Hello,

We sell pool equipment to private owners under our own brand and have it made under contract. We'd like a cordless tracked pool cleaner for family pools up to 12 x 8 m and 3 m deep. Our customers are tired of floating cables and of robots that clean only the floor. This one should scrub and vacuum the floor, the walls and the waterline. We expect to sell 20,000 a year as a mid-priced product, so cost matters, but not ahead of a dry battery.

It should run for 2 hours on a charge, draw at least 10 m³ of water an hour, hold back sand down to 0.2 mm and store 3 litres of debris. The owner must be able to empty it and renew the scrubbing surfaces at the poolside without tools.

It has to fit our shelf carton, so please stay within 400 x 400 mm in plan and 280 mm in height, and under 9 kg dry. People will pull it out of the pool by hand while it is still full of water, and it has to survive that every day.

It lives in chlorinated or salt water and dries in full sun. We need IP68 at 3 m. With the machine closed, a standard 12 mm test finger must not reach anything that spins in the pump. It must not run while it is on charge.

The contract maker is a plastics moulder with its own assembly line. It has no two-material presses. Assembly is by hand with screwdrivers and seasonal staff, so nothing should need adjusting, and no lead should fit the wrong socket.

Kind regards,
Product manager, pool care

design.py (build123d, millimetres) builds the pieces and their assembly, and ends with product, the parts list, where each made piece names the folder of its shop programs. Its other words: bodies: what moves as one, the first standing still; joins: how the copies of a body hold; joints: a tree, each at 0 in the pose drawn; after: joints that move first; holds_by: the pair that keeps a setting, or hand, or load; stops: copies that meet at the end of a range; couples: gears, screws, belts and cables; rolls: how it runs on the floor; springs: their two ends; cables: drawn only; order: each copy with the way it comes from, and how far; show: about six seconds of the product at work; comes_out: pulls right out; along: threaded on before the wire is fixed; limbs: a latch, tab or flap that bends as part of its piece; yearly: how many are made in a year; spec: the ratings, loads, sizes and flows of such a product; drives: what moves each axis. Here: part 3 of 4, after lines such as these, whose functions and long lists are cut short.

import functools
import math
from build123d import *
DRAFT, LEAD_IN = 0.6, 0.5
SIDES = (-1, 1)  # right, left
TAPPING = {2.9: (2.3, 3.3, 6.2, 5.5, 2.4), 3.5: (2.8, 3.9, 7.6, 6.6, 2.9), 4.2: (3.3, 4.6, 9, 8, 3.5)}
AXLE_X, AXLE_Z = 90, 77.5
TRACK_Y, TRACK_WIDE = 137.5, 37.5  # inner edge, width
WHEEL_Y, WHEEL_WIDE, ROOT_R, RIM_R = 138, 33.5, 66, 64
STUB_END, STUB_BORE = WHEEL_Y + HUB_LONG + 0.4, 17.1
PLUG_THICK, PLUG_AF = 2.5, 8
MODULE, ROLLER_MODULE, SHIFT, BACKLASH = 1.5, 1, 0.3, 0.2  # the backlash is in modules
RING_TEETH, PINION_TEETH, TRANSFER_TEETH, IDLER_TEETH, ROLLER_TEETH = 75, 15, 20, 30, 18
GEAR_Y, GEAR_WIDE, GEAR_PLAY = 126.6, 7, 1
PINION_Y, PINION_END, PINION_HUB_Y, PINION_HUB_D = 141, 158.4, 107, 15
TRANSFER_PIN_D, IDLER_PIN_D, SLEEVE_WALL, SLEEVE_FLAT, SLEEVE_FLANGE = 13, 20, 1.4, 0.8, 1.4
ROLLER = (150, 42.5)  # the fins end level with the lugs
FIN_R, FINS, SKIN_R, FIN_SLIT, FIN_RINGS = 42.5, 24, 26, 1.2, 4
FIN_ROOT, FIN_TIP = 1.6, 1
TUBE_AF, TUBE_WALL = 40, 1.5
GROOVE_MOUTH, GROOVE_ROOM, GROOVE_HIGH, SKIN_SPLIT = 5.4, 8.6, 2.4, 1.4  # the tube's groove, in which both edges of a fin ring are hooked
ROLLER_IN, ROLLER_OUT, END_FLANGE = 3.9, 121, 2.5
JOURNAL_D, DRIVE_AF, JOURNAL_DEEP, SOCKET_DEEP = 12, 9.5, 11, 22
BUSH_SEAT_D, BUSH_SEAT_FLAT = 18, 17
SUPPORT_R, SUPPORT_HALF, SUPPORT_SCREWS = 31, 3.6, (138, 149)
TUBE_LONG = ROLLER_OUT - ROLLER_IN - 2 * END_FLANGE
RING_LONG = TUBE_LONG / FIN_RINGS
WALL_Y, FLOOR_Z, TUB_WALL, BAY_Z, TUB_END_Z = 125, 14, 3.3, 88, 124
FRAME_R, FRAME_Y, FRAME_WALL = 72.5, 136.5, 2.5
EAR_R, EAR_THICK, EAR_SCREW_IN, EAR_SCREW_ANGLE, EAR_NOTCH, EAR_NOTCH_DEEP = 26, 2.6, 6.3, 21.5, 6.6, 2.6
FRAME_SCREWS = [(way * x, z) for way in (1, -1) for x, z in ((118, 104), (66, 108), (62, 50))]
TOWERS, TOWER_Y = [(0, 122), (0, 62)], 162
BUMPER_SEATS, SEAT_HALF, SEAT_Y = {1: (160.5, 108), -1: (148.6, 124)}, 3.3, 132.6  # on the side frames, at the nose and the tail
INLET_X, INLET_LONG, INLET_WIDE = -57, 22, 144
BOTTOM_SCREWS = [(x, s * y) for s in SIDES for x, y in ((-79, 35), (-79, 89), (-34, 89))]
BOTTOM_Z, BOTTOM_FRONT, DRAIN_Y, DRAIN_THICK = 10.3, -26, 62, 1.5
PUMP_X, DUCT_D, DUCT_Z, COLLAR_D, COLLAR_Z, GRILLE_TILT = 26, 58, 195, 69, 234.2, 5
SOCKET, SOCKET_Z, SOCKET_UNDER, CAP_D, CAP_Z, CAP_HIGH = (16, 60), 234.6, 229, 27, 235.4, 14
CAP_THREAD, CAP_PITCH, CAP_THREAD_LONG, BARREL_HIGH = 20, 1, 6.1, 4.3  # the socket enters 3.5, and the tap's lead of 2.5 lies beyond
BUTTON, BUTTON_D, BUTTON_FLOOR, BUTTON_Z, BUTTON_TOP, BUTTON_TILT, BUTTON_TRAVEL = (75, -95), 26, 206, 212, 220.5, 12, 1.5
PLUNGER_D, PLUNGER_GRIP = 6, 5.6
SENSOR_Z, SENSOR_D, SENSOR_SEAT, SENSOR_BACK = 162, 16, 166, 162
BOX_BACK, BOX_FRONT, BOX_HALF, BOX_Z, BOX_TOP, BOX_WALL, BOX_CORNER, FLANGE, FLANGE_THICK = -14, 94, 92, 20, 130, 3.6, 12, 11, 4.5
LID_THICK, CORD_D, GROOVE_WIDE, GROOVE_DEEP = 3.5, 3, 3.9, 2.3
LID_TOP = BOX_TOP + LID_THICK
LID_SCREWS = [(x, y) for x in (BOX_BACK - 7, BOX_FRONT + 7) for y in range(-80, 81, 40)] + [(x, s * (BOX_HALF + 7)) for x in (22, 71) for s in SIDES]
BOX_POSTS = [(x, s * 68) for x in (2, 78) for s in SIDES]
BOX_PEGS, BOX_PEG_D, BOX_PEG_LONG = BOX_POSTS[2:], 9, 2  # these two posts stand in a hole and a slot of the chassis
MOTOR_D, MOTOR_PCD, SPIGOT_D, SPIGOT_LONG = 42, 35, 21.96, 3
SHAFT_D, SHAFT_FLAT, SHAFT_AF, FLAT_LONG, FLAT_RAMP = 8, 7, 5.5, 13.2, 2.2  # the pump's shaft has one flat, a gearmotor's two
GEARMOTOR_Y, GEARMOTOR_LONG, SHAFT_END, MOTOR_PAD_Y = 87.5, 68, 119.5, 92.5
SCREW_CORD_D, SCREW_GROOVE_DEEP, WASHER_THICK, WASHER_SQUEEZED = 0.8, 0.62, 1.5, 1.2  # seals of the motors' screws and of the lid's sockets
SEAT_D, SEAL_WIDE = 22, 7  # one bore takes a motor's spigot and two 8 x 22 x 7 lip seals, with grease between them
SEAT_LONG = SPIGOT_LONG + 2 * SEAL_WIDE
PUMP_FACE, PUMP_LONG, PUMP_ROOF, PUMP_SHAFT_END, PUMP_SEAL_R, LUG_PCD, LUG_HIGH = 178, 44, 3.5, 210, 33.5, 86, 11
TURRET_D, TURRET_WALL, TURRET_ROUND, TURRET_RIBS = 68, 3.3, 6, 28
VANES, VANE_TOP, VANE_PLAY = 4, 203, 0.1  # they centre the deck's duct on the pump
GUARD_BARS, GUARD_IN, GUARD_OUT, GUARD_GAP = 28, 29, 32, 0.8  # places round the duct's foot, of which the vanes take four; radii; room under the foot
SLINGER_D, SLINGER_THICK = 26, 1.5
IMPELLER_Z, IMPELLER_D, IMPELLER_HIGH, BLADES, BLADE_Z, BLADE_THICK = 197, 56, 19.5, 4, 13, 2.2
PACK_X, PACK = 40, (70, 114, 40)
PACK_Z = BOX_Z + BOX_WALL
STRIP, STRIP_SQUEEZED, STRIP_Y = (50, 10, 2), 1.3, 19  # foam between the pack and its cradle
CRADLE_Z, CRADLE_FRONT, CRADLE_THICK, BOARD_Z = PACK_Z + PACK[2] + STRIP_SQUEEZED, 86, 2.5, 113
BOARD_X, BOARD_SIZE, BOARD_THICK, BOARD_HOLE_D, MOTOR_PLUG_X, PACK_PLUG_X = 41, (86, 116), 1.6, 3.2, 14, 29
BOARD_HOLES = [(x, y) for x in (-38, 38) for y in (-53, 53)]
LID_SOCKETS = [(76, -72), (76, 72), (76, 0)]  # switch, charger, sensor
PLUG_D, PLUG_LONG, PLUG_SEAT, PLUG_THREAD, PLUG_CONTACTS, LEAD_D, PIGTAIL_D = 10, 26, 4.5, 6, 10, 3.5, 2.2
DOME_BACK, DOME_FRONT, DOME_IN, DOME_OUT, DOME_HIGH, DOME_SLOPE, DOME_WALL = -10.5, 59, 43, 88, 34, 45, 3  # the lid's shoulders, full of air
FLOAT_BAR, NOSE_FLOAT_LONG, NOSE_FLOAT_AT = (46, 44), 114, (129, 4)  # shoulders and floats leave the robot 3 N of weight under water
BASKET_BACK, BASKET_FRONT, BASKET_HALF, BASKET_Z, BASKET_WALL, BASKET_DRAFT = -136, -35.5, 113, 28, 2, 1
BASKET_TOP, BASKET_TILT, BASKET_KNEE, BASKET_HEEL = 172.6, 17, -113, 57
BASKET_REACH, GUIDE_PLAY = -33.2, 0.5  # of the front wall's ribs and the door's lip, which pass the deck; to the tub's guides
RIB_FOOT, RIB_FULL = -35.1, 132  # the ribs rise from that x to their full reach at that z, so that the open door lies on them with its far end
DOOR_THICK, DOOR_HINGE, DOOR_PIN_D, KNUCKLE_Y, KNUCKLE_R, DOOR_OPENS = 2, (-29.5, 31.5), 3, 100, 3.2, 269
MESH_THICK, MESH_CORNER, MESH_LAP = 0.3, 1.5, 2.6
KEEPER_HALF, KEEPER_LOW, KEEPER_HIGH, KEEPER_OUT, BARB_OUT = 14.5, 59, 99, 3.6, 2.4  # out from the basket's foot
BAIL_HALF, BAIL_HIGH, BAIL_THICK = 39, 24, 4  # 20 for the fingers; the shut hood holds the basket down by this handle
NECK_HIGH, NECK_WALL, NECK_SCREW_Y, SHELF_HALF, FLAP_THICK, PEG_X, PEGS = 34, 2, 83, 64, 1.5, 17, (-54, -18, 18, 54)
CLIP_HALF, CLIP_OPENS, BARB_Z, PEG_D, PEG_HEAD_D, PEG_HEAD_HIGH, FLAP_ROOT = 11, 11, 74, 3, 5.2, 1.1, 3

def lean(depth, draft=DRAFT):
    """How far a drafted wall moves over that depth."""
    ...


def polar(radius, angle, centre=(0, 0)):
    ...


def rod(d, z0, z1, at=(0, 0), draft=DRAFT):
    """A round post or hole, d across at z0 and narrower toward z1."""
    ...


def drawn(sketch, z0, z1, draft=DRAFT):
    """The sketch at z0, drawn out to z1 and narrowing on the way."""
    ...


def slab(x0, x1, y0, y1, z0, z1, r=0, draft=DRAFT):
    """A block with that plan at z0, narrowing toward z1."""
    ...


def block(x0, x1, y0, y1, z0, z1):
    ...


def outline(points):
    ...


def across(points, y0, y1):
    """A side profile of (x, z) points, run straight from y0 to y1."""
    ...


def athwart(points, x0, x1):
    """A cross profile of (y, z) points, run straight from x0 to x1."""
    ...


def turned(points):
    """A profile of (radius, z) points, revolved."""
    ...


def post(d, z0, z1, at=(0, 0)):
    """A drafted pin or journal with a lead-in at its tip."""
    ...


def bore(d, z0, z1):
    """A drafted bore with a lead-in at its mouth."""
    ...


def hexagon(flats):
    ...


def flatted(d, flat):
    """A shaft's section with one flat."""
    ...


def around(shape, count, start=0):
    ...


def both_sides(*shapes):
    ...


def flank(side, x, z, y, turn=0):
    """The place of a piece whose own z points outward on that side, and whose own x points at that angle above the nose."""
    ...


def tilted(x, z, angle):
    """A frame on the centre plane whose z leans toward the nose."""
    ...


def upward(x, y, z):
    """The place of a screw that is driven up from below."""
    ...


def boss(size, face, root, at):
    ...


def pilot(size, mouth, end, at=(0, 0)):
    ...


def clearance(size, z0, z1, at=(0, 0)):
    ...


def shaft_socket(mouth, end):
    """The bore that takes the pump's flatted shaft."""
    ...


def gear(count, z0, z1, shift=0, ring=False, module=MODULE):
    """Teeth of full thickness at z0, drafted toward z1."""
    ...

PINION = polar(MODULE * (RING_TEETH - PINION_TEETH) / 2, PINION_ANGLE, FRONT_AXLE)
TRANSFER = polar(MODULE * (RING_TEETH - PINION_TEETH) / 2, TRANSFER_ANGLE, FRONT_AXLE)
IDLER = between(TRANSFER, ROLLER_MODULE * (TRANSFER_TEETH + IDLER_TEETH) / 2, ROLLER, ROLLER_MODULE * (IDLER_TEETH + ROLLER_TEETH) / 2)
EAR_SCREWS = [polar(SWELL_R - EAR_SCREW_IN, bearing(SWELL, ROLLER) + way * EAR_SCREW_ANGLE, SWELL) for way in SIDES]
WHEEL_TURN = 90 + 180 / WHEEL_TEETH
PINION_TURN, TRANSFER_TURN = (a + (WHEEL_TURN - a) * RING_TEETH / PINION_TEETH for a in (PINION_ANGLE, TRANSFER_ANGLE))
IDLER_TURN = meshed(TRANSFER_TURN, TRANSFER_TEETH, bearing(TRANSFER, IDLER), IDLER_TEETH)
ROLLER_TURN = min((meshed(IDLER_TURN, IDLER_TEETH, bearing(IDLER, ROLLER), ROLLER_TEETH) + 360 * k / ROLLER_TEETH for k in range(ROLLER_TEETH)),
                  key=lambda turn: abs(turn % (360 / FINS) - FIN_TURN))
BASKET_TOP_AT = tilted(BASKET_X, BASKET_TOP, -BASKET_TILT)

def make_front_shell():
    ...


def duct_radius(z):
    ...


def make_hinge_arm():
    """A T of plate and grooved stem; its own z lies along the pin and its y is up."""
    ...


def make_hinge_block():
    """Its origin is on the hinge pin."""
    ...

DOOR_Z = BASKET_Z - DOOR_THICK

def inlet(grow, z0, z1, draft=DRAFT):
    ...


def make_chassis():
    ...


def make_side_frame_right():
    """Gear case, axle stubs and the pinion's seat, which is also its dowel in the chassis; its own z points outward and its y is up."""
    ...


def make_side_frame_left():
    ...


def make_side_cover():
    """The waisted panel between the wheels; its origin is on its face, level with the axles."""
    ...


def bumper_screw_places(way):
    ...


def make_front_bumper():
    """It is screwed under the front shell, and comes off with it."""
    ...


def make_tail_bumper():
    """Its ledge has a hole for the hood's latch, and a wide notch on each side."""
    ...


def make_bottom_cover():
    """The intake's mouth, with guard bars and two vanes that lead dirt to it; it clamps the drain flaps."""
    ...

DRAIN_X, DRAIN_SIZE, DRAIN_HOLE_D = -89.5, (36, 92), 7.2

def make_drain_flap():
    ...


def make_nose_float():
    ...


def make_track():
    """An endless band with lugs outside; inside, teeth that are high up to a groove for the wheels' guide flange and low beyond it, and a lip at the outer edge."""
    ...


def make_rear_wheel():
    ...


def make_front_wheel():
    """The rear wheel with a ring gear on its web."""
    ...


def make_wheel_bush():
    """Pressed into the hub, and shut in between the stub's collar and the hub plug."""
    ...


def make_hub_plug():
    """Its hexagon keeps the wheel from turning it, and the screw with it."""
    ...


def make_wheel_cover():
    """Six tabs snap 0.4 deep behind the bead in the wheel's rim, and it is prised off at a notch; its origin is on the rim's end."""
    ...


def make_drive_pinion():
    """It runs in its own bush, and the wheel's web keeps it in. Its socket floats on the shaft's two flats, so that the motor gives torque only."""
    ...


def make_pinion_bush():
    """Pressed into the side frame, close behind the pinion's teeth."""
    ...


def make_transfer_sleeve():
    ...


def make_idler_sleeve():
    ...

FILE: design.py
def make_transfer_gear():
    step, end = GEAR_WIDE + GEAR_PLAY, PINION_END - GEAR_Y
    with BuildPart() as cluster:
        add([gear(TRANSFER_TEETH, step, 0, module=ROLLER_MODULE), gear(PINION_TEETH, step, end, SHIFT) & rod(25.9, step, end)])
        add(bore(TRANSFER_PIN_D + 0.22, 0, end), mode=Mode.SUBTRACT)
    return cluster.part


def make_idler_gear():
    with BuildPart() as idler:
        add(gear(IDLER_TEETH, 0, GEAR_WIDE, module=ROLLER_MODULE))
        add(bore(IDLER_PIN_D + 0.25, 0, GEAR_WIDE), mode=Mode.SUBTRACT)
    return idler.part


def make_roller_gear():
    """Its shaft runs in the bush and ends in a hexagon that turns the roller."""
    outer = ROLLER_OUT - GEAR_Y
    with BuildPart() as wheel:
        add(gear(ROLLER_TEETH, GEAR_WIDE, 0, module=ROLLER_MODULE))
        add([post(JOURNAL_D + 0.05, 0, outer - JOURNAL_DEEP + 0.5),
             drawn(hexagon(DRIVE_AF), outer - JOURNAL_DEEP + 1, outer - SOCKET_DEEP + 1)])
        add([bore(7, GEAR_WIDE, outer - JOURNAL_DEEP + 3), rod(4.6, outer - JOURNAL_DEEP + 4, outer - SOCKET_DEEP + 3.5)], mode=Mode.SUBTRACT)
    return wheel.part


def make_roller_bush():
    """A flat keeps it from turning in the chassis, and the roller gear keeps it in."""
    tip = ROLLER_OUT + 0.3 - WALL_Y
    with BuildPart() as bush:
        add(drawn(flatted(BUSH_SEAT_D - 0.2, BUSH_SEAT_FLAT - 0.2), 0, tip))
        chamfer(bush.edges().group_by(Axis.Z)[0], LEAD_IN)
        add(rod(BUSH_SEAT_D + 2.4, 0, SLEEVE_FLANGE, draft=2))
        add(bore(JOURNAL_D + 0.3, SLEEVE_FLANGE, tip - 1), mode=Mode.SUBTRACT)
    return bush.part


def tube_section():
    """The outline and the hole of a hexagon with an undercut groove in its upper flat."""
    top, under = TUBE_AF / 2, TUBE_AF / 2 - TUBE_WALL
    groove = [(GROOVE_MOUTH / 2, top), (GROOVE_MOUTH / 2, under), (GROOVE_ROOM / 2, under), (GROOVE_ROOM / 2, under - GROOVE_HIGH)]
    back = [(GROOVE_ROOM / 2 + TUBE_WALL, under), (GROOVE_ROOM / 2 + TUBE_WALL, under - GROOVE_HIGH - TUBE_WALL)]
    return [[polar(2 * flat / math.sqrt(3), 60 * k) for k in range(2, 8)] + half + [(-x, y) for x, y in half[::-1]]
            for flat, half in ((top, groove), (under, back))]


def make_roller_tube():
    outside, hole = tube_section()
    with BuildPart() as tube:
        with BuildSketch():
            Polygon(*outside, align=None)
            Polygon(*hole, align=None, mode=Mode.SUBTRACT)
        extrude(amount=TUBE_LONG)
    return tube.part


def make_roller_end():
    """Pressed into the tube, and kept there by the support or the bush beside it; a round bore runs on the journal, and a hexagon takes the gear."""
    inside = TUBE_AF - 2 * TUBE_WALL
    with BuildPart() as end:
        add([rod(2 * SKIN_R, 0, -END_FLANGE, draft=0), drawn(hexagon(inside + 0.09), -END_FLANGE, -14)])
        past = GROOVE_ROOM / 2 + TUBE_WALL + 0.5
        add([drawn(hexagon(inside - 4.6), -15, -END_FLANGE), slab(-past, past, 14, 22, -15, -END_FLANGE)], mode=Mode.SUBTRACT)  # clears the groove
        add([rod(JOURNAL_D + 5, -1, -SOCKET_DEEP)] + around(slab(7, inside / 2, -0.9, 0.9, -1, -12), 6))
        add([bore(JOURNAL_D + 0.3, 0, -JOURNAL_DEEP), drawn(hexagon(DRIVE_AF + 0.15), 1 - JOURNAL_DEEP, -SOCKET_DEEP - 1)], mode=Mode.SUBTRACT)
        add(around(rod(4, -END_FLANGE, 0, (12.6, 0)), 3, 30), mode=Mode.SUBTRACT)  # the tube floods and drains through these
    return end.part


def make_fin_ring():
    """Four of them make the skin of a roller half, and leave the slits in its fins. Each wraps round the tube and hooks into its groove,
    so that the owner changes it with the roller in place."""
    fin = outline([(SKIN_R - 1, -FIN_ROOT / 2), (FIN_R, -FIN_TIP / 2), (FIN_R, FIN_TIP / 2), (SKIN_R - 1, FIN_ROOT / 2)])
    top, under, neck, barb = TUBE_AF / 2, TUBE_AF / 2 - TUBE_WALL, GROOVE_MOUTH / 2, GROOVE_ROOM / 2 - 0.3
    hook = [(neck, top + 1), (neck, under), (barb, under), (barb, under - 0.9), (neck, under - GROOVE_HIGH + 0.3)]
    with BuildPart() as ring:
        with BuildSketch():
            Circle(SKIN_R)
            RegularPolygon(TUBE_AF / 2, 6, major_radius=False, mode=Mode.SUBTRACT)
            Polygon(*hook[::-1], *[(-x, y) for x, y in hook], align=None)
            Rectangle(SKIN_SPLIT, SKIN_R + 1, align=(Align.CENTER, Align.MIN), mode=Mode.SUBTRACT)
        extrude(amount=RING_LONG)
        add(around(drawn(fin, 0, RING_LONG - FIN_SLIT, 0), FINS, 180 / FINS))
    return ring.part


def support_pilots():
    top = BAY_Z - ROLLER[1]
    return [pilot(2.9, 0, -11.5).moved(Pos(x - ROLLER[0], top, 0) * Rot(-90, 0, 0)) for x in SUPPORT_SCREWS]


def make_roller_support():
    """The pale disc between the roller halves, hung from the bay's roof; its own y is up."""
    top, back, front = BAY_Z - ROLLER[1], SUPPORT_SCREWS[0] - ROLLER[0] - 4, SUPPORT_SCREWS[1] - ROLLER[0] + 3.5
    with BuildSketch() as profile:
        Circle(SUPPORT_R)
        Polygon((back - 4, 10), (front + 3, 10), (front, top), (back, top), align=None)
    with BuildPart() as support:
        add(drawn(profile.sketch, 0, SUPPORT_HALF))
        middle = sum(SUPPORT_SCREWS) / 2 - ROLLER[0]
        add([rod(2 * SUPPORT_R - 5, SUPPORT_HALF, 1.3, draft=2), slab(back + 0.9, front - 1.3, 15, top - 13, SUPPORT_HALF, 1.3, r=1.5, draft=2),
             slab(middle - 2.3, middle + 2.3, 25, top - 2.2, SUPPORT_HALF, 1.3, r=1.5, draft=2)], mode=Mode.SUBTRACT)
        add([rod(23, 1, SUPPORT_HALF) - rod(19, SUPPORT_HALF, 1), post(JOURNAL_D + 0.05, 1, ROLLER_IN + JOURNAL_DEEP - 2)])
        add(rod(7, ROLLER_IN + JOURNAL_DEEP, 1.3), mode=Mode.SUBTRACT)
        mirror(about=Plane.XY)
        add(support_pilots(), mode=Mode.SUBTRACT)
    return support.part


# ---------------------------------------------------------------- Sealed unit

def box_plan(grow, z0, z1, draft=DRAFT):
    return slab(BOX_BACK - grow, BOX_FRONT + grow, -BOX_HALF - grow, BOX_HALF + grow, z0, z1, r=BOX_CORNER + grow, draft=draft)


def motor_holes(centre=(0, 0)):
    return [polar(MOTOR_PCD / 2, 45 + 90 * k, centre) for k in range(4)]


def seal_bore(face, at, stock=0):
    """Centres the motor whose face lies there, and takes its two lip seals; it is moulded with stock and draft, and bored to 22 H8."""
    r, mouth = SEAT_D / 2 - stock, face + SEAT_LONG
    return turned([(0, face - 0.01), (r - (lean(SEAT_LONG) if stock else 0), face - 0.01), (r, mouth - LEAD_IN - stock), (SEAT_D / 2 + LEAD_IN, mouth),
                   (0, mouth)]).moved(Pos(*at))


def box_end_holes(stock=0):
    """What the right slide forms through the box's end; z points outward."""
    return [seal_bore(GEARMOTOR_Y, PINION, stock)] + [rod(3.3, MOTOR_PAD_Y + 1, GEARMOTOR_Y - 0.01, at) for at in motor_holes(PINION)]


@functools.cache
def make_motor_box(stock=0):
    on_right = lambda shapes: both_sides(*[shape.moved(Location(Plane.XZ)) for shape in shapes])
    under = BOX_TOP - FLANGE_THICK
    with BuildPart() as case:
        add([box_plan(0, BOX_TOP, BOX_Z), box_plan(FLANGE, BOX_TOP, under + 1.2, 0)])
        add(Solid.make_loft([box_plan(grow, z, z + 1, 0).faces().sort_by(Axis.Z)[0].outer_wire() for grow, z in ((FLANGE, under + 1.2), (-1, under))],
                            ruled=True))
        # Bosses for the lid, the seals and the motors' screws, pegs for the chassis, and the stub of the sprue
        add([boss(3.5, BOX_TOP - 12, BOX_TOP - 1, at) for at in LID_SCREWS] + [post(BOX_PEG_D, BOX_Z, BOX_Z - BOX_PEG_LONG, at) for at in BOX_PEGS]
            + [rod(5.6, BOX_Z, BOX_Z - BOX_PEG_LONG, (PACK_X, 0), 3)])
        add(on_right([rod(SEAT_D + 6.4, BOX_HALF - 2, GEARMOTOR_Y + SEAT_LONG, PINION)]
                     + [rod(7, BOX_HALF - 2, MOTOR_PAD_Y, at) for at in motor_holes(PINION)]))
        # The hollow, and the gasket's groove
        add([box_plan(-BOX_WALL, BOX_TOP, PACK_Z), box_plan(0.5 + GROOVE_WIDE / 2, BOX_TOP, BOX_TOP - GROOVE_DEEP, 0)
             - box_plan(0.5 - GROOVE_WIDE / 2, BOX_TOP, BOX_TOP - GROOVE_DEEP, 0)], mode=Mode.SUBTRACT)
        for x, z in motor_holes(PINION)[:2]:  # seats for the gearmotors
            add(both_sides(block(x - 2.8, x + 2.8, GEARMOTOR_Y, BOX_HALF - 2, 2 * PINION[1] - z - 3, z + 3),
                           slab(x - 2.8, x + 2.8, GEARMOTOR_Y, BOX_HALF - 2.2, 2 * PINION[1] - z - 3, PACK_Z - 1, draft=-DRAFT)))
        # Posts that take screws from both ends, and the battery's tray
        add([boss(4.2, CRADLE_Z, PACK_Z - 1, at) for at in BOX_POSTS])
        add([slab(PACK_X - PACK[0] / 2 - 2.6, PACK_X + PACK[0] / 2 + 2.6, -PACK[1] / 2 - 2.6, PACK[1] / 2 + 2.6, PACK_Z - 1, PACK_Z + 8, r=3)
             - slab(PACK_X - PACK[0] / 2 - 0.4, PACK_X + PACK[0] / 2 + 0.4, -PACK[1] / 2 - 0.4, PACK[1] / 2 + 0.4, PACK_Z + 8, PACK_Z, r=1)])
        add(on_right(box_end_holes(stock)) + [pilot(3.5, BOX_TOP, BOX_TOP - 13, at) for at in LID_SCREWS]
            + [cut for at in BOX_POSTS for cut in (pilot(4.2, BOX_Z - BOX_PEG_LONG, BOX_Z + 19, at), pilot(3.5, CRADLE_Z, CRADLE_Z - 21, at))], mode=Mode.SUBTRACT)
    return case.part


LUG_SCREWS = [polar(LUG_PCD / 2, 45 + 90 * k) for k in range(4)]


def lid_shoulder(inset=0):
    """The left one of the two hollow shoulders beside the pump: it slopes up from the basket's bay, with a facet toward the turret."""
    slope = block(0, 90, -90, 90, -inset, 60).moved(tilted(DOME_BACK, LID_TOP + 2, -DOME_SLOPE) * Pos(-10, 0))
    facet = block(-40, 90, -90, 90, -inset, 60).moved(Pos(0, 66) * tilted(DOME_BACK, LID_TOP + 2, -DOME_SLOPE) * Rot(16, 0, 0))
    with BuildPart() as shoulder:
        add(slab(DOME_BACK + inset, DOME_FRONT - inset, DOME_IN + inset, DOME_OUT - inset, BOX_TOP + (-0.1 if inset else 1), LID_TOP + DOME_HIGH - inset,
                 r=9 - inset, draft=1.5))
        add([slope, facet], mode=Mode.SUBTRACT)
        fillet([edge for edge in shoulder.edges() if edge.bounding_box().min.Z > BOX_TOP + 1.1], 3.5 - inset)
    return shoulder.part


def make_box_lid():
    lugs = [(PUMP_X + x, y) for x, y in LUG_SCREWS]
    with BuildPart() as lid:
        add([box_plan(FLANGE, BOX_TOP, LID_TOP), box_plan(-BOX_WALL - 0.3, BOX_TOP, BOX_TOP - 4)])
        add(box_plan(-BOX_WALL - 2.8, BOX_TOP - 4, BOX_TOP), mode=Mode.SUBTRACT)
        under_groove = make_ring(2 * PUMP_SEAL_R - 8, 2 * PUMP_SEAL_R + 8, 1.8).moved(Pos(PUMP_X, 0, BOX_TOP - 1.8))
        under_groove &= box_plan(-BOX_WALL - 1, BOX_TOP, BOX_TOP - 4)
        add([boss(3.5, BOX_TOP - 7.2, BOX_TOP, at) for at in lugs] + [under_groove] + both_sides(lid_shoulder()))
        add(both_sides(lid_shoulder(DOME_WALL)), mode=Mode.SUBTRACT)
        add([rod(46, LID_TOP, BOX_TOP, (PUMP_X, 0)), rod(2 * PUMP_SEAL_R + GROOVE_WIDE, LID_TOP, LID_TOP - GROOVE_DEEP, (PUMP_X, 0), 0)
             - rod(2 * PUMP_SEAL_R - GROOVE_WIDE, LID_TOP, BOX_TOP, (PUMP_X, 0), 0)], mode=Mode.SUBTRACT)
        add([clearance(3.5, BOX_TOP, LID_TOP, at) for at in LID_SCREWS] + [pilot(3.5, LID_TOP, BOX_TOP - 5.4, at) for at in lugs]
            + [rod(12.3, LID_TOP, BOX_TOP, at) for at in LID_SOCKETS], mode=Mode.SUBTRACT)
    return lid.part


def turret(inset=0):
    """The pump's round-shouldered can, or with an inset the motor's well in it."""
    with BuildPart() as can:
        add(rod(TURRET_D - 2 * inset, 0, PUMP_FACE - LID_TOP + PUMP_ROOF * (1 - inset / TURRET_WALL)))
        fillet(can.edges().sort_by(Axis.Z)[-1], TURRET_ROUND - inset)
    return can.part


def make_pump_housing(stock=0):
    """The ribbed turret on the lid; its origin is on the lid."""
    face, top, r = PUMP_FACE - LID_TOP, VANE_TOP - LID_TOP, TURRET_D / 2
    edge = [(duct_radius(LID_TOP + z) - VANE_PLAY, z) for z in (face + 1, top - 2)]
    vane = across([(13, face + 1), *edge, (DUCT_D / 2 - 1.5, top), (20, top), (15.5, face + SEAT_LONG - 1), (13, face + SEAT_LONG - 1)], -5, 5)
    with BuildPart() as housing:
        add([rod(2 * PUMP_SEAL_R + 9, 0, 4), turret(), rod(SEAT_D + 6.4, face, face + SEAT_LONG)])
        add(around(vane & slab(0, 40, -1.5, 1.5, face, top), VANES))
        # Bars between the vanes keep fingers from the impeller when the hood is open
        bar = slab(GUARD_IN, GUARD_OUT, -1, 1, face + 0.5, DUCT_Z - GUARD_GAP - LID_TOP)
        add([one for k, one in enumerate(around(bar, GUARD_BARS)) if k % (GUARD_BARS // VANES)])
        rib = slab(r - 2, r + 8, -1.3, 1.3, 0, 30) & across([(r - 2, 1), (r + 3.9, 1), (r + 3.6, 17), (r - 1, 22), (r - 2, 22)], -5, 5)
        add([one for k, one in enumerate(around(rib, TURRET_RIBS, 45)) if k % (TURRET_RIBS // 4)]
            + around(slab(r - 2, LUG_PCD / 2, -1.6, 1.6, 0, LUG_HIGH - 1), 4, 45) + [rod(10, 0, LUG_HIGH, at) for at in LUG_SCREWS])
        add([turret(TURRET_WALL), seal_bore(face, (0, 0), stock)], mode=Mode.SUBTRACT)
        add([rod(3.3, face - 1, face + PUMP_ROOF + 1, at, 0) for at in motor_holes()]
            + [rod(TAPPING[3.5][1] + 2 * lean(LUG_HIGH), LUG_HIGH, 0, at) for at in LUG_SCREWS], mode=Mode.SUBTRACT)
    return housing.part


BLADE_ROWS = [(6, 4.6, 4.6), (17, 10.5, 4.8), (IMPELLER_D / 2, 15, 4.5)]  # radius, half the chord, half the rise


def blade(top, bottom, wider=0):
    """One blade between those heights above its middle surface, or down to the level bottom if that is None."""
    sections = []
    for x, half, rise in BLADE_ROWS:
        ends = [(way * (half + wider), BLADE_Z - way * rise) for way in SIDES]
        sections.append(Wire.make_polygon([(x, y, z + top) for y, z in ends] + [(x, y, -1 if bottom is None else z + bottom) for y, z in ends[::-1]]))
    return Solid.make_loft(sections, ruled=True)


def make_impeller():
    seat, top = PUMP_SHAFT_END - IMPELLER_Z, IMPELLER_HIGH
    with BuildPart() as impeller:
        add(around(blade(BLADE_THICK / 2, -BLADE_THICK / 2), BLADES))
        add(rod(IMPELLER_D, 0, top, draft=0), mode=Mode.INTERSECT)
        add(rod(15, 0, top))
        add([rod(15.5, top, 0) & under for under in around(blade(0, None), BLADES)])  # under the blades the hub is drafted the other way
        add([shaft_socket(0, seat), rod(4.4, seat - 1, top, draft=0), rod(9.4, top, seat + 3)], mode=Mode.SUBTRACT)
    return impeller.part


def make_battery_cradle():
    """Holds the pack down and carries the board; its origin is on the pack."""
    posts, high = [(BOARD_X + x, y) for x, y in BOARD_HOLES], BOARD_Z - CRADLE_Z
    with BuildPart() as cradle:
        add(slab(-5, CRADLE_FRONT, -75, 75, 0, CRADLE_THICK, r=6))
        add([rod(8.6, 1, high, at) for at in posts] + [slab(x - 1, x + 1, -53, 53, 1, 9) for x in (3, 79)])
        add([rod(4.6, 0, high - 11, at) for at in posts] + [pilot(2.9, high, high - 12, at) for at in posts]
            + [clearance(3.5, 0, 4, at) for at in BOX_POSTS], mode=Mode.SUBTRACT)
        add([slab(18, 64, y - 14, y + 14, 0, CRADLE_THICK, r=6, draft=0) for y in (-38, 0, 38)], mode=Mode.SUBTRACT)
    return cradle.part


def make_main_board():
    with BuildPart() as board:
        with BuildSketch():
            Rectangle(*BOARD_SIZE)
            with Locations(*BOARD_HOLES):
                Circle(BOARD_HOLE_D / 2, mode=Mode.SUBTRACT)
        extrude(amount=BOARD_THICK)
    return board.part


# ---------------------------------------------------------------- Basket

def basket_body(inset=0, low=BASKET_Z):
    """Wider at its open foot, with a top that slopes like the hood; it holds close to 3 litres."""
    grow = lean(BASKET_Z - low, BASKET_DRAFT) - inset
    return (slab(BASKET_BACK - grow, BASKET_FRONT + grow, -BASKET_HALF - grow, BASKET_HALF + grow, low, 200, r=7 + grow, draft=BASKET_DRAFT)
            & block(-200, 200, -200, 200, -300, -inset).moved(BASKET_TOP_AT))


def under_basket(lift=0, half=200):
    """All that lies under the basket's rim, which turns up at the tail."""
    slope = (BASKET_HEEL - BASKET_Z) / (BASKET_KNEE - BASKET_BACK)
    knee = BASKET_KNEE + lift * (math.hypot(1, slope) - 1) / slope
    return across([(40, BASKET_Z + lift), (knee, BASKET_Z + lift), (knee - 80, BASKET_Z + lift + 80 * slope), (knee - 80, -20), (40, -20)], -half,
                  half)


LONG_WINDOWS = [(-102.5, -55.5), (-50.5, -2.5), (2.5, 50.5), (55.5, 102.5)]
FRONT_PANE, BACK_PANE, TOP_PANES = (40, 178), (82, 150), [(-44, -9), (9, 44)]
PANE_BACK, PANE_FRONT = -125.5, -46
SIDE_PANES = [[(-109.5, 37), (PANE_FRONT, 37), (PANE_FRONT, 78), (PANE_BACK, 78), (PANE_BACK, 57)],
              [(PANE_BACK, 83), (PANE_FRONT, 83), (PANE_FRONT, 121), (PANE_BACK, 121)],
              [(PANE_BACK, 126), (PANE_FRONT, 126), (PANE_FRONT, 176), (PANE_BACK, 151.5)]]
BAIL_SCREWS = [(0, s * BAIL_HALF) for s in SIDES]
NECK_SCREWS = [(INLET_X, s * NECK_SCREW_Y) for s in SIDES]


def door_pin_hole(d):
    return rod(d, KNUCKLE_Y - 11, KNUCKLE_Y + 6, DOOR_HINGE, 0).moved(Location(Plane.XZ))


def on_basket_wall(x, y, inward, along):
    """The inside of a basket wall, which leans inward by its draft; z points into the basket."""
    c, s = polar(1, BASKET_DRAFT)
    normal, up = Vector(*inward, 0) * c - Vector(0, 0, s), Vector(*inward, 0) * s + Vector(0, 0, c)
    return Location(Plane((x, y, BASKET_Z), x_dir=along or up, z_dir=normal))


FRONT_MESH_AT = on_basket_wall(BASKET_FRONT - BASKET_WALL, 0, (-1, 0), None)
BACK_MESH_AT = on_basket_wall(BASKET_BACK + BASKET_WALL, 0, (1, 0), None)
SIDE_MESH_AT = [on_basket_wall(0, BASKET_WALL - BASKET_HALF, (0, 1), (-1, 0, 0)) * Pos(0, 0, MESH_THICK) * Rot(0, 180, 0),
                on_basket_wall(0, BASKET_HALF - BASKET_WALL, (0, -1), (1, 0, 0))]
TOP_MESH_AT = [BASKET_TOP_AT * Pos(sum(pane) / 2, 0, -BASKET_WALL - MESH_THICK) for pane in TOP_PANES]


def keeper():
    """On the back wall: a plate across two windows, two ramped cheeks that guard the door's clip, and the barb that it hooks over."""
    out, inside = BASKET_BACK - KEEPER_OUT, BASKET_BACK + 1.8
    plate = block(BASKET_BACK - 3, BASKET_BACK + 9, -KEEPER_HALF, KEEPER_HALF, KEEPER_LOW, KEEPER_HIGH) & basket_body()
    cheek = across([(inside, KEEPER_LOW - 0.5), (out, BARB_Z - 5), (out, BARB_Z + 11), (inside, KEEPER_HIGH)], 0, 20)
    barb = across([(inside, BARB_Z), (BASKET_BACK - BARB_OUT, BARB_Z), (BASKET_BACK - BARB_OUT, BARB_Z - 1), (inside, BARB_Z - 6.8)], -6, 6)
    return [plate - basket_body(BASKET_WALL, 20), barb] + both_sides(cheek & slab(-120, -50, CLIP_HALF + 0.8, KEEPER_HALF - 0.6, inside, out).moved(Rot(0, 90, 0)))


def mesh_steps():
    """On the left: low ribs inside the walls and the top, against which the edges of the mesh are laid for welding."""
    edge, skin = LONG_WINDOWS[-1][1] + MESH_LAP + 0.1, basket_body(BASKET_WALL / 2) - basket_body(BASKET_WALL + 0.8, 20)
    bands = [block(-150, 0, edge, edge + 1.2, 110, 200)] + [block(x, x + 1.2, edge, BASKET_HALF, 110, 200)
                                                           for x in (PANE_FRONT + MESH_LAP + 0.1, PANE_BACK - MESH_LAP - 1.3)]
    return [band & skin for band in bands]

@functools.cache
def make_basket():
    with BuildPart() as basket:
        add(basket_body())
        add([basket_body(BASKET_WALL, 20), under_basket()], mode=Mode.SUBTRACT)
        # Windows in the four walls and the top
        add([block(x, x + 12, y0, y1, *pane) for x, pane in ((BASKET_FRONT - 9, FRONT_PANE), (BASKET_BACK - 3, BACK_PANE)) for y0, y1 in LONG_WINDOWS]
            + [across(pane, s * (BASKET_HALF - 9), s * (BASKET_HALF + 1)) for pane in SIDE_PANES for s in SIDES], mode=Mode.SUBTRACT)
        tops = [[(BASKET_TOP_AT * Pos(x, 0, -1.3)).position.X for x in pane] for pane in TOP_PANES]
        add([block(x0, x1, y0, y1, 152, 200) for x0, x1 in tops for y0, y1 in LONG_WINDOWS]
            + [rod(4.2, -5, 5, draft=0).moved(Pos((BASKET_TOP_AT * Pos(x, y, -1)).position)) for x, y in BAIL_SCREWS], mode=Mode.SUBTRACT)
        # Ribs on the front wall's bars, against the suction, and a rib inside, under the handle
        ramp = across([(RIB_FOOT, FRONT_PANE[0]), (BASKET_REACH, RIB_FULL), (0, RIB_FULL), (0, FRONT_PANE[0])], -BASKET_HALF, BASKET_HALF)
        add([slab(-FRONT_PANE[1], -FRONT_PANE[0], y - 1.25, y + 1.25, BASKET_FRONT - 4, BASKET_REACH).moved(Rot(0, 90, 0)) - [basket_body(1), ramp]
             for y in (left + 2.5 for right, left in LONG_WINDOWS[:-1])])
        x = (BASKET_TOP_AT * Pos(-4.2, 0, -BASKET_WALL)).position.X
        add(slab(x - 1, x + 1, -108, 108, 175, 150) & athwart([(-108, -1), (-108, -3), (-70, -13), (70, -13), (108, -3), (108, -1)], -20, 20).moved(BASKET_TOP_AT))
        # The knuckles of the door's hinge
        x, z = DOOR_HINGE
        web = [(BASKET_FRONT - 1.5, BASKET_Z), (x, BASKET_Z + 0.3), (x, z + KNUCKLE_R - 0.2), (BASKET_FRONT - 1.5, z + 7)]
        add(both_sides(rod(2 * KNUCKLE_R, KNUCKLE_Y, KNUCKLE_Y + 5, DOOR_HINGE, 0).moved(Location(Plane.XZ)), across(web, -KNUCKLE_Y, -KNUCKLE_Y - 5)))
        add(keeper() + both_sides(*mesh_steps()))
        add(both_sides(door_pin_hole(DOOR_PIN_D + 0.3)), mode=Mode.SUBTRACT)
    return basket.part


def clip_window():
    return block(BASKET_BACK - 6, BASKET_BACK + 1, -6.5, 6.5, BARB_Z - 7, BARB_Z + 0.1)


@functools.cache
def make_basket_door():
    with BuildPart() as door:
        add(slab(BASKET_BACK - 0.1, BASKET_FRONT, -BASKET_HALF, BASKET_HALF, DOOR_Z - 1, 70, r=7, draft=0) & under_basket())
        add(under_basket(-DOOR_THICK), mode=Mode.SUBTRACT)
        add((slab(BASKET_BACK + 3.2, BASKET_FRONT - 3.4, 2.9 - BASKET_HALF, BASKET_HALF - 2.9, DOOR_Z, 70, r=4.5, draft=0.7)
             - slab(BASKET_BACK + 5.2, BASKET_FRONT - 5.2, 4.9 - BASKET_HALF, BASKET_HALF - 4.9, DOOR_Z, 70, r=3, draft=-0.7))
            & (under_basket(1.8) - [under_basket(-1), block(INLET_X, 0, -SHELF_HALF - 0.4, SHELF_HALF + 0.4, 0, 70)]))  # lip inside the basket's rim
        # A second lip outside the front wall holds its rim against the suction
        x, z = DOOR_HINGE
        lip = [(BASKET_FRONT - 1, DOOR_Z), (BASKET_REACH - 0.1, DOOR_Z), (BASKET_REACH, z), (BASKET_FRONT + 0.9, z), (BASKET_FRONT + 0.25, z - 1),
               (BASKET_FRONT + 0.2, BASKET_Z), (BASKET_FRONT - 1, BASKET_Z)]
        add(across(lip, 0.3 - KNUCKLE_Y, KNUCKLE_Y - 0.3))
        # The clip at the tail, and the hinge's knuckles
        add(across([(BASKET_BACK + 1, BASKET_HEEL - 4), (BASKET_BACK - 1.9, BASKET_HEEL - 0.5), (BASKET_BACK - 1.9, BARB_Z + 4),
                    (BASKET_BACK - 3.8, BARB_Z + 9), (BASKET_BACK - 2.4, BARB_Z + 9.4),
                    (BASKET_BACK - 0.3, BARB_Z + 4.2), (BASKET_BACK - 0.05, BASKET_HEEL + 0.2), (BASKET_BACK + 1, BASKET_HEEL - 1.5)], -CLIP_HALF,
                   CLIP_HALF))
        add(both_sides(rod(2 * KNUCKLE_R, KNUCKLE_Y - 11, KNUCKLE_Y - 0.3, DOOR_HINGE, 0).moved(Location(Plane.XZ)),
                       across([(BASKET_REACH - 0.5, DOOR_Z), (BASKET_REACH, DOOR_Z), (x + 1, z - 2.5), (x, z), (BASKET_REACH - 0.5, z)],
                              11 - KNUCKLE_Y, 0.3 - KNUCKLE_Y)))
        add([inlet(0, DOOR_Z - 1, BASKET_Z + 1, 0), clip_window()] + both_sides(door_pin_hole(DOOR_PIN_D - 0.08))
            + [clearance(2.9, DOOR_Z, BASKET_Z, at) for at in NECK_SCREWS], mode=Mode.SUBTRACT)
    return door.part


def make_inlet_neck(staked=True):
    """The flap goes over four pegs, whose ends are then staked."""
    top = BASKET_Z + NECK_HIGH
    root = top + FLAP_ROOT
    head = turned([(0, root), (PEG_HEAD_D / 2, root), (PEG_HEAD_D / 2, root + PEG_HEAD_HIGH / 2), (PEG_D / 2, root + PEG_HEAD_HIGH),
                   (0, root + PEG_HEAD_HIGH)])
    peg = rod(PEG_D, top - 1, root + (0 if staked else head.volume / (math.pi * PEG_D ** 2 / 4)), draft=0)
    with BuildPart() as neck:
        add([inlet(NECK_WALL + 0.4, BASKET_Z, top),
             slab(INLET_X - 5, INLET_X + 5, -NECK_SCREW_Y - 5, NECK_SCREW_Y + 5, BASKET_Z, BASKET_Z + 2.5, r=4.9)])
        add(slab(INLET_X + 8, INLET_X + PEG_X - 0.2, -SHELF_HALF, SHELF_HALF, BASKET_Z, top)
            - slab(INLET_X + 13.4, INLET_X + 30, NECK_WALL - SHELF_HALF, SHELF_HALF - NECK_WALL, BASKET_Z - 1, top - 2.2))
        add([boss(2.9, BASKET_Z + 10, BASKET_Z + 1, at) for at in NECK_SCREWS])
        add([inlet(0.4, BASKET_Z, top)] + [pilot(2.9, BASKET_Z, BASKET_Z + 8.5, at) for at in NECK_SCREWS], mode=Mode.SUBTRACT)
        add([part.moved(Pos(INLET_X + PEG_X - 3, y)) for y in PEGS for part in [peg] + [head] * staked])
    return neck.part


def make_inlet_flap():
    """Suction lifts it off the neck; its origin is in the middle of the neck's mouth."""
    with BuildPart() as flap:
        add(slab(-INLET_LONG / 2 - 3, PEG_X + 1, -INLET_WIDE / 2 - 3, INLET_WIDE / 2 + 3, 0, FLAP_THICK, r=4, draft=0))
        add([slab(10.5, PEG_X + 0.5, -INLET_WIDE / 2, INLET_WIDE / 2, 1, FLAP_ROOT, r=2)]
            + [slab(-12, 4, y - 0.7, y + 0.7, 1, 2.8) for y in (-37, 0, 37)])
        add([rod(PEG_D + 0.1, 0, FLAP_ROOT, (PEG_X - 3, y), 0) for y in PEGS], mode=Mode.SUBTRACT)
    return flap.part


def make_basket_handle():
    under = BAIL_HIGH - BAIL_THICK
    with BuildPart() as bail:
        add(slab(-5.5, 5.5, -BAIL_HALF - 5.5, BAIL_HALF + 5.5, under, BAIL_HIGH, r=5.4))
        fillet(bail.edges().group_by(Axis.Z)[-1], 1.5)
        add([rod(8.6, under + 1, 0, at) for at in BAIL_SCREWS])
        add([pilot(2.9, 0, under, at) for at in BAIL_SCREWS], mode=Mode.SUBTRACT)
    return bail.part


def mesh_panel(points):
    """180 micron mesh, welded to the inside of the basket's bars; the weave is drawn as a plain sheet"""
    with BuildPart() as panel:
        with BuildSketch() as cut:
            Polygon(*points, align=None)
            fillet(cut.vertices(), MESH_CORNER)
        extrude(amount=MESH_THICK, dir=(0, 0, 1))
    return panel.part


def mesh_strip(low, high):
    half = LONG_WINDOWS[-1][1] + MESH_LAP
    return [(low - MESH_LAP, -half), (high + MESH_LAP, -half), (high + MESH_LAP, half), (low - MESH_LAP, half)]


FRONT_MESH, BACK_MESH = (mesh_strip(low - BASKET_Z, high - BASKET_Z) for low, high in (FRONT_PANE, BACK_PANE))
TOP_MESH = mesh_strip(*(end - sum(TOP_PANES[1]) / 2 for end in TOP_PANES[1]))
SIDE_MESH = [(x, z - BASKET_Z) for x, z in ((-111, 34), (PANE_FRONT + MESH_LAP, 34), (PANE_FRONT + MESH_LAP, 180), (PANE_BACK - MESH_LAP, 153.8),
                                            (PANE_BACK - MESH_LAP, 56))]


def make_front_mesh():
    return mesh_panel(FRONT_MESH)


def make_back_mesh():
    return mesh_panel(BACK_MESH)


def make_top_mesh():
    return mesh_panel(TOP_MESH)


def make_side_mesh():
    return mesh_panel(SIDE_MESH)


# ---------------------------------------------------------------- Bought parts

def pan_head(d, long, head, high, point):
    with BuildPart() as screw:
        with BuildSketch(Plane.XZ):
            Polygon((0, -long), ((0.1 if point else 0.38) * d, -long), (d / 2, (0.8 if point else 0.12) * d - long), (d / 2, 0), (head / 2, 0),
                    (head / 2, 0.55 * high),
                    (0.33 * head, high), (0, high), align=None)
        revolve(axis=Axis.Z)
        slot = across([(-0.27 * head, high), (-0.1 * head, 0.3 * high), (0.1 * head, 0.3 * high), (0.27 * head, high)], -0.1 * d, 0.1 * d)
        add([slot, slot.moved(Rot(0, 0, 90))], mode=Mode.SUBTRACT)
    return screw.part


@functools.cache
def make_tapping_screw(d, long):
    return pan_head(d, long, *TAPPING[d][3:], True)


def make_shaft_screw():
    """ISO 7045 M4 x 12, with a locking patch."""
    return pan_head(4, 12, 8, 3.1, False)


def make_sealing_screw():
    """M3 x 10; the rim of its head bears on the work, round the groove for an O-ring."""
    with BuildPart() as screw:
        add(pan_head(3, 10, 6, 2.4, False))
        add(make_ring(3, 5, SCREW_GROOVE_DEEP), mode=Mode.SUBTRACT)
    return screw.part


def make_grooved_pin(d, long):
    """ISO 8741: three grooves on its leading half, whose burrs bite into the hole."""
    with BuildPart() as pin:
        add(rod(d, 0, long, draft=0))
        chamfer(pin.edges().filter_by(GeomType.CIRCLE), d / 10)
        add(around(drawn(outline([(0.42 * d, 0), (0.52 * d, -0.08 * d), (0.52 * d, 0.08 * d)]), 0, long / 2, 0), 3), mode=Mode.SUBTRACT)
    return pin.part


def make_ring(inside, outside, wide):
    with BuildPart() as ring:
        add(turned([(inside / 2, 0), (outside / 2, 0), (outside / 2, wide), (inside / 2, wide)]))
    return ring.part


def make_lip_seal():
    """8 x 22 x 7, with two lips."""
    with BuildPart() as seal:
        add(turned([(11.15, 0), (11.15, SEAL_WIDE), (9.5, SEAL_WIDE), (9.5, 2.4), (6.2, 2.4), (5.6, 6), (3.9, 5.2), (4.6, 2.6), (3.9, 0.9), (5, 0.3),
                    (9, 0.3), (9.5, 0)]))
    return seal.part


def make_box_gasket():
    with BuildPart() as gasket:
        path = box_plan(0.5, 0, 1, 0).faces().sort_by(Axis.Z)[0].outer_wire()
        with BuildSketch(Plane(path @ 0, z_dir=path % 0)):
            Circle(CORD_D / 2)
        sweep(path=path)
    return gasket.part


def make_o_ring(inside, cord):
    with BuildPart() as ring:
        Torus((inside + cord) / 2, cord / 2)
    return ring.part


def make_battery_strip():
    with BuildPart() as strip:
        Box(*STRIP)
    return strip.part


def make_lead_plug():
    """Moulded on its lead, with a coupling nut M8 x 1 for a lid socket; nut and body are drawn as one"""
    r = PLUG_D / 2
    with BuildPart() as plug:
        add(turned([(4, 0), (r, 0), (r, 8), (r - 0.6, 8), (r - 0.6, PLUG_LONG - 8), (r - 2, PLUG_LONG), (LEAD_D / 2, PLUG_LONG),
                    (LEAD_D / 2, PLUG_CONTACTS), (0, PLUG_CONTACTS), (0, PLUG_THREAD), (4, PLUG_THREAD)]))
    return plug.part


MOTOR_HOLE_DEEP, SHAFT_HOLE_DEEP = 8, 12


def motor_case(long, steps):
    """A 42 mm motor behind its face, with four M3 holes on a 35 mm circle; its front ball bearing lies in the 22 mm spigot."""
    with BuildPart() as case:
        spigot = [(SHAFT_D / 2 + 0.05, SPIGOT_LONG), (SPIGOT_D / 2 - LEAD_IN, SPIGOT_LONG), (SPIGOT_D / 2, SPIGOT_LONG - LEAD_IN), (SPIGOT_D / 2, 0)]
        add(turned([*spigot, (MOTOR_D / 2 - 0.5, 0), (MOTOR_D / 2, -0.5), *steps, (MOTOR_D / 2 - 2, -long), (0, -long), (0, -12.5),
                    (SHAFT_D / 2 + 0.05, -12.5)]))
        add([rod(3, 0, -MOTOR_HOLE_DEEP, at, 0) for at in motor_holes()], mode=Mode.SUBTRACT)
    return case.part


def make_gearmotor():
    return motor_case(GEARMOTOR_LONG, [(MOTOR_D / 2, -36), (MOTOR_D / 2 - 1, -36), (MOTOR_D / 2 - 1, -38), (MOTOR_D / 2 - 0.2, -38),
                                       (MOTOR_D / 2 - 0.2, 2 - GEARMOTOR_LONG)])


def make_pump_motor():
    return motor_case(PUMP_LONG, [(MOTOR_D / 2, -9), (MOTOR_D / 2 - 0.5, -9), (MOTOR_D / 2 - 0.5, 7 - PUMP_LONG), (MOTOR_D / 2, 7 - PUMP_LONG),
                                  (MOTOR_D / 2, 2 - PUMP_LONG)])


def shaft_flat(long, level):
    """A flat that runs out on a ramp, which the seals' lips climb unharmed."""
    start = long - FLAT_LONG
    return across([(level, long), (level, start), (SHAFT_D / 2, start - FLAT_RAMP), (SHAFT_D, start - FLAT_RAMP), (SHAFT_D, long)], -5, 5)


def make_gearmotor_shaft():
    long = SHAFT_END - GEARMOTOR_Y
    with BuildPart() as shaft:
        add(rod(SHAFT_D, -12, long, draft=0))
        chamfer(shaft.edges().sort_by(Axis.Z)[-1], LEAD_IN)
        add(around(shaft_flat(long, SHAFT_AF / 2), 2), mode=Mode.SUBTRACT)
    return shaft.part


def make_pump_shaft():
    """With an M4 hole at its end."""
    long = PUMP_SHAFT_END - PUMP_FACE
    with BuildPart() as shaft:
        add(rod(SHAFT_D, -12, long, draft=0))
        chamfer(shaft.edges().sort_by(Axis.Z)[-1], LEAD_IN)
        add([shaft_flat(long, SHAFT_FLAT - SHAFT_D / 2), rod(4, long, long - SHAFT_HOLE_DEEP, draft=0)], mode=Mode.SUBTRACT)
    return shaft.part


def make_battery():
    with BuildPart() as pack:
        Box(*PACK, align=(Align.CENTER, Align.CENTER, Align.MIN))
        fillet(pack.edges().filter_by(Axis.X), 9)
    return pack.part


def make_lid_socket():
    """M12 x 1 through the lid, M8 x 1 for the plug; potted, with a pigtail whose small plug passes the lid's hole."""
    with BuildPart() as socket:
        add([turned([(0, -8), (6, -8), (6, PLUG_SEAT), (4, PLUG_SEAT), (4, PLUG_SEAT + PLUG_THREAD), (2.8, PLUG_SEAT + PLUG_THREAD), (2.8, PLUG_SEAT),
                     (0, PLUG_SEAT)]), drawn(hexagon(17), 0, 3.5, 0)])
    return socket.part


def make_lock_nut(d, flats, high):
    with BuildPart() as nut:
        with BuildSketch():
            RegularPolygon(flats / 2, 6, major_radius=False)
            Circle(d / 2, mode=Mode.SUBTRACT)
        extrude(amount=high)
    return nut.part


def make_charging_socket():
    """M16 x 1 through the deck, M20 x 1 for the cap, two pins."""
    with BuildPart() as socket:
        add(turned([(0, -22), (4, -22), (6.5, -13), (8, -13), (8, 0), (12.8, 0), (12.8, CAP_Z - SOCKET_Z), (CAP_THREAD / 2, CAP_Z - SOCKET_Z),
                    (CAP_THREAD / 2, BARREL_HIGH), (7, BARREL_HIGH), (7, -5), (0, -5)]))
        add([rod(2, -5, 3, (x, 0), 0) for x in (-3, 3)])
    return socket.part


def make_switch():
    """M12 x 1 push button."""
    with BuildPart() as switch:
        add(turned([(0, -19), (3.5, -19), (5, -12), (6, -12), (6, 0), (8, 0), (8, 2), (4.5, 2), (4.5, 3.5), (3.05, 3.5), (3.05, -4), (0, -4)]))
    return switch.part


def make_switch_plunger():
    """Its stem is knurled where the button grips it, and is drawn plain"""
    with BuildPart() as plunger:
        add(rod(PLUNGER_D, BUTTON_TRAVEL - 4, BUTTON_Z - BUTTON_FLOOR + PLUNGER_GRIP, draft=0))
    return plunger.part


def make_wall_sensor():
    """M12 x 1, with a domed face."""
    with BuildPart() as sensor:
        with BuildSketch(Plane.XZ):
            with BuildLine():
                dome = RadiusArc((0, 5), (SENSOR_D / 2, 2.6), 15)
                Polyline(dome @ 1, (SENSOR_D / 2, 0), (6, 0), (6, -14), (3.5, -19), (0, -19), dome @ 0)
            make_face()
        revolve(axis=Axis.Z)
    return sensor.part


# ---------------------------------------------------------------- Assembly

WHEELS = [(side, x) for side in SIDES for x in (AXLE_X, -AXLE_X)]
LID_SOCKET_Z = LID_TOP + WASHER_SQUEEZED


def upright(side, z, y):
    return flank(side, 0, z, y, 90 + 90 * side)


def on_wheel(side, x, y):
    return flank(side, x, AXLE_Z, y, WHEEL_TURN if x > 0 else 180 - WHEEL_TURN)


if __name__ == "__main__":
    screw = make_tapping_screw
    pump = Pos(PUMP_X, 0, 0)
    motors = [flank(s, *PINION, GEARMOTOR_Y) for s in SIDES] + [pump * Pos(0, 0, PUMP_FACE)]
    motor_screws = [flank(s, *at, MOTOR_PAD_Y) for s in SIDES
                    for at in motor_holes(PINION)] + [pump * Pos(*at, PUMP_FACE + PUMP_ROOF) for at in motor_holes()]
    on_roller = lambda side, y: flank(side, *ROLLER, y, ROLLER_TURN)
    front_wheel, rear_wheel, bush, track = make_front_wheel(), make_rear_wheel(), make_wheel_bush(), make_track()
    cover, plug, panel = make_wheel_cover(), make_hub_plug(), make_side_cover()
    pinion, transfer, idler, roller_gear = make_drive_pinion(), make_transfer_gear(), make_idler_gear(), make_roller_gear()
    tube, roller_end, fins, roller_bush = make_roller_tube(), make_roller_end(), make_fin_ring(), make_roller_bush()
    arm, bracket = make_hinge_arm(), make_hinge_block()
    gearmotor, output, lid_socket, seal = make_gearmotor(), make_gearmotor_shaft(), make_lid_socket(), make_lip_seal()
    m3, m4, nut, washer = make_sealing_screw(), make_shaft_screw(), make_lock_nut(12, 15, 3), make_ring(12, 17, WASHER_THICK)
    assembly = Compound(children=[
        make_chassis(),  # Chassis-1
        upright(-1, 0, WALL_Y) * make_side_frame_right(),  # Right side frame-1
        upright(1, 0, WALL_Y) * make_side_frame_left(),  # Left side frame-1
        *[flank(s, *at, FRAME_Y) * screw(3.5, 13) for s in SIDES for at in FRAME_SCREWS],  # Frame screw
        *[flank(s, *at, FRAME_Y - EAR_NOTCH_DEEP) * screw(2.9, 9.5) for s in SIDES for at in EAR_SCREWS],  # Ear screw
        *[upright(s, AXLE_Z, TRACK_Y + TRACK_WIDE) * panel for s in SIDES],  # Side cover
        *[flank(s, *at, TOWER_Y - FRAME_WALL) * Rot(180, 0, 0) * screw(3.5, 13) for s in SIDES for at in TOWERS],  # Side cover screw
        make_front_bumper(),  # Front bumper-1
        Rot(0, 0, 180) * make_tail_bumper(),  # Tail bumper-1
        *[Rot(0, 0, 90 - 90 * way) * place * screw(3.5, 13) for way in BUMPER_SEATS for place in bumper_screw_places(way)],  # Bumper screw
        make_bottom_cover(),  # Bottom cover-1
        *[Pos(DRAIN_X, 0, FLOOR_Z - DRAIN_THICK) * Pos(0, s * DRAIN_Y) * make_drain_flap() for s in SIDES],  # Drain flap
        *[upward(*at, BOTTOM_Z) * screw(3.5, 13) for at in BOTTOM_SCREWS],  # Bottom screw
        *[flank(s, NOSE_FLOAT_AT[0], BAY_Z + TUB_WALL + FLOAT_BAR[1] / 2, NOSE_FLOAT_AT[1]) * make_nose_float() for s in SIDES],  # Nose float

        *[on_wheel(s, AXLE_X, WHEEL_Y) * front_wheel for s in SIDES],  # Front wheel
        *[on_wheel(s, -AXLE_X, WHEEL_Y) * rear_wheel for s in SIDES],  # Rear wheel
        *[on_wheel(s, x, WHEEL_Y) * bush for s, x in WHEELS],  # Wheel bush
        *[on_wheel(s, x, WHEEL_Y + WHEEL_WIDE) * cover for s, x in WHEELS],  # Wheel cover
        *[flank(s, x, AXLE_Z, STUB_END) * plug for s, x in WHEELS],  # Hub plug
        *[on_wheel(s, x, STUB_END + PLUG_THICK) * screw(4.2, 16) for s, x in WHEELS],  # Hub screw
        *[upright(s, AXLE_Z, TRACK_Y) * track for s in SIDES],  # Track
        *[flank(s, *PINION, PINION_HUB_Y, PINION_TURN) * pinion for s in SIDES],  # Drive pinion
        *[flank(s, *PINION, WALL_Y) * make_pinion_bush() for s in SIDES],  # Pinion bush
        *[flank(s, *TRANSFER, WALL_Y) * make_transfer_sleeve() for s in SIDES],  # Transfer sleeve
        *[flank(s, *IDLER, WALL_Y) * make_idler_sleeve() for s in SIDES],  # Idler sleeve
        *[flank(s, *TRANSFER, GEAR_Y, TRANSFER_TURN) * transfer for s in SIDES],  # Transfer gear
        *[flank(s, *IDLER, GEAR_Y, IDLER_TURN) * idler for s in SIDES],  # Idler gear
        *[on_roller(s, GEAR_Y) * roller_gear for s in SIDES],  # Roller gear
        *[flank(s, *ROLLER, WALL_Y) * roller_bush for s in SIDES],  # Roller bush
        *[on_roller(s, ROLLER_IN + END_FLANGE) * tube for s in SIDES],  # Roller tube
        *[place * roller_end for s in SIDES for place in (on_roller(s, ROLLER_IN) * Rot(0, 180, 0), on_roller(s, ROLLER_OUT))],  # Roller end
        *[on_roller(s, ROLLER_IN + END_FLANGE + k * RING_LONG) * fins for s in SIDES for k in range(FIN_RINGS)],  # Fin ring
        flank(-1, *ROLLER, 0) * make_roller_support(),  # Roller support-1
        *[Pos(x, 0, BAY_Z + TUB_WALL) * screw(2.9, 13) for x in SUPPORT_SCREWS],  # Support screw

        make_motor_box(),  # Motor box-1
        *[upward(*at, FLOOR_Z) * screw(4.2, 19) for at in BOX_POSTS],  # Box screw
        Pos(PACK_X, 0, PACK_Z) * make_battery(),  # Battery-1
        *[Pos(PACK_X, s * STRIP_Y, CRADLE_Z - STRIP_SQUEEZED / 2) * make_battery_strip() for s in SIDES],  # Battery strip
        Pos(0, 0, CRADLE_Z) * make_battery_cradle(),  # Battery cradle-1
        *[Pos(*at, CRADLE_Z + CRADLE_THICK) * screw(3.5, 13) for at in BOX_POSTS],  # Cradle screw
        Pos(BOARD_X, 0, BOARD_Z) * make_main_board(),  # Main board-1
        *[Pos(BOARD_X + x, y, BOARD_Z + BOARD_THICK) * screw(2.9, 9.5) for x, y in BOARD_HOLES],  # Board screw
        *[place * gearmotor for place in motors[:2]],  # Gearmotor
        *[flank(s, *PINION, GEARMOTOR_Y, PINION_TURN) * output for s in SIDES],  # Gearmotor shaft
        *[place * m3 for place in motor_screws],  # Motor screw
        *[place * Pos(0, 0, SCREW_GROOVE_DEEP / 2) * make_o_ring(3, SCREW_CORD_D) for place in motor_screws],  # Screw seal
        *[place * Pos(0, 0, SPIGOT_LONG + k * SEAL_WIDE) * seal for place in motors for k in range(2)],  # Lip seal
        Pos(0, 0, BOX_TOP - GROOVE_DEEP / 2) * make_box_gasket(),  # Box gasket-1
        make_box_lid(),  # Box lid-1
        *[Pos(*at, LID_TOP) * screw(3.5, 13) for at in LID_SCREWS],  # Lid screw
        Pos(*LID_SOCKETS[0], LID_SOCKET_Z) * lid_socket,  # Lid socket-1
        Pos(*LID_SOCKETS[1], LID_SOCKET_Z) * lid_socket,  # Charger lid socket-1
        Pos(*LID_SOCKETS[2], LID_SOCKET_Z) * lid_socket,  # Sensor lid socket-1
        *[Pos(*at, LID_TOP + (WASHER_SQUEEZED - WASHER_THICK) / 2) * washer for at in LID_SOCKETS],  # Lid socket seal

        *[Pos(*at, BOX_TOP - 3) * nut for at in LID_SOCKETS],  # Lid socket nut
        Pos(*LID_SOCKETS[0], LID_SOCKET_Z + PLUG_SEAT) * make_lead_plug(),  # Lead plug-1
        Pos(*LID_SOCKETS[1], LID_SOCKET_Z + PLUG_SEAT) * make_lead_plug(),  # Charger lead plug-1
        Pos(*LID_SOCKETS[2], LID_SOCKET_Z + PLUG_SEAT) * make_lead_plug(),  # Sensor lead plug-1
        pump * Pos(0, 0, LID_TOP - GROOVE_DEEP / 2) * make_o_ring(2 * PUMP_SEAL_R - CORD_D, CORD_D),  # Pump gasket-1
        pump * Pos(0, 0, LID_TOP) * make_pump_housing(),  # Pump housing-1
        *[pump * Pos(*at, LID_TOP + LUG_HIGH) * screw(3.5, 19) for at in LUG_SCREWS],  # Pump screw
        motors[2] * make_pump_motor(),  # Pump motor-1
        motors[2] * make_pump_shaft(),  # Pump shaft-1
        pump * Pos(0, 0, IMPELLER_Z - SLINGER_THICK) * make_ring(SHAFT_D - 0.3, SLINGER_D, SLINGER_THICK),  # Slinger-1
        pump * Pos(0, 0, IMPELLER_Z) * make_impeller(),  # Impeller-1
        pump * Pos(0, 0, PUMP_SHAFT_END + 3) * m4,  # Impeller screw-1

        make_front_shell(),  # Front shell-1
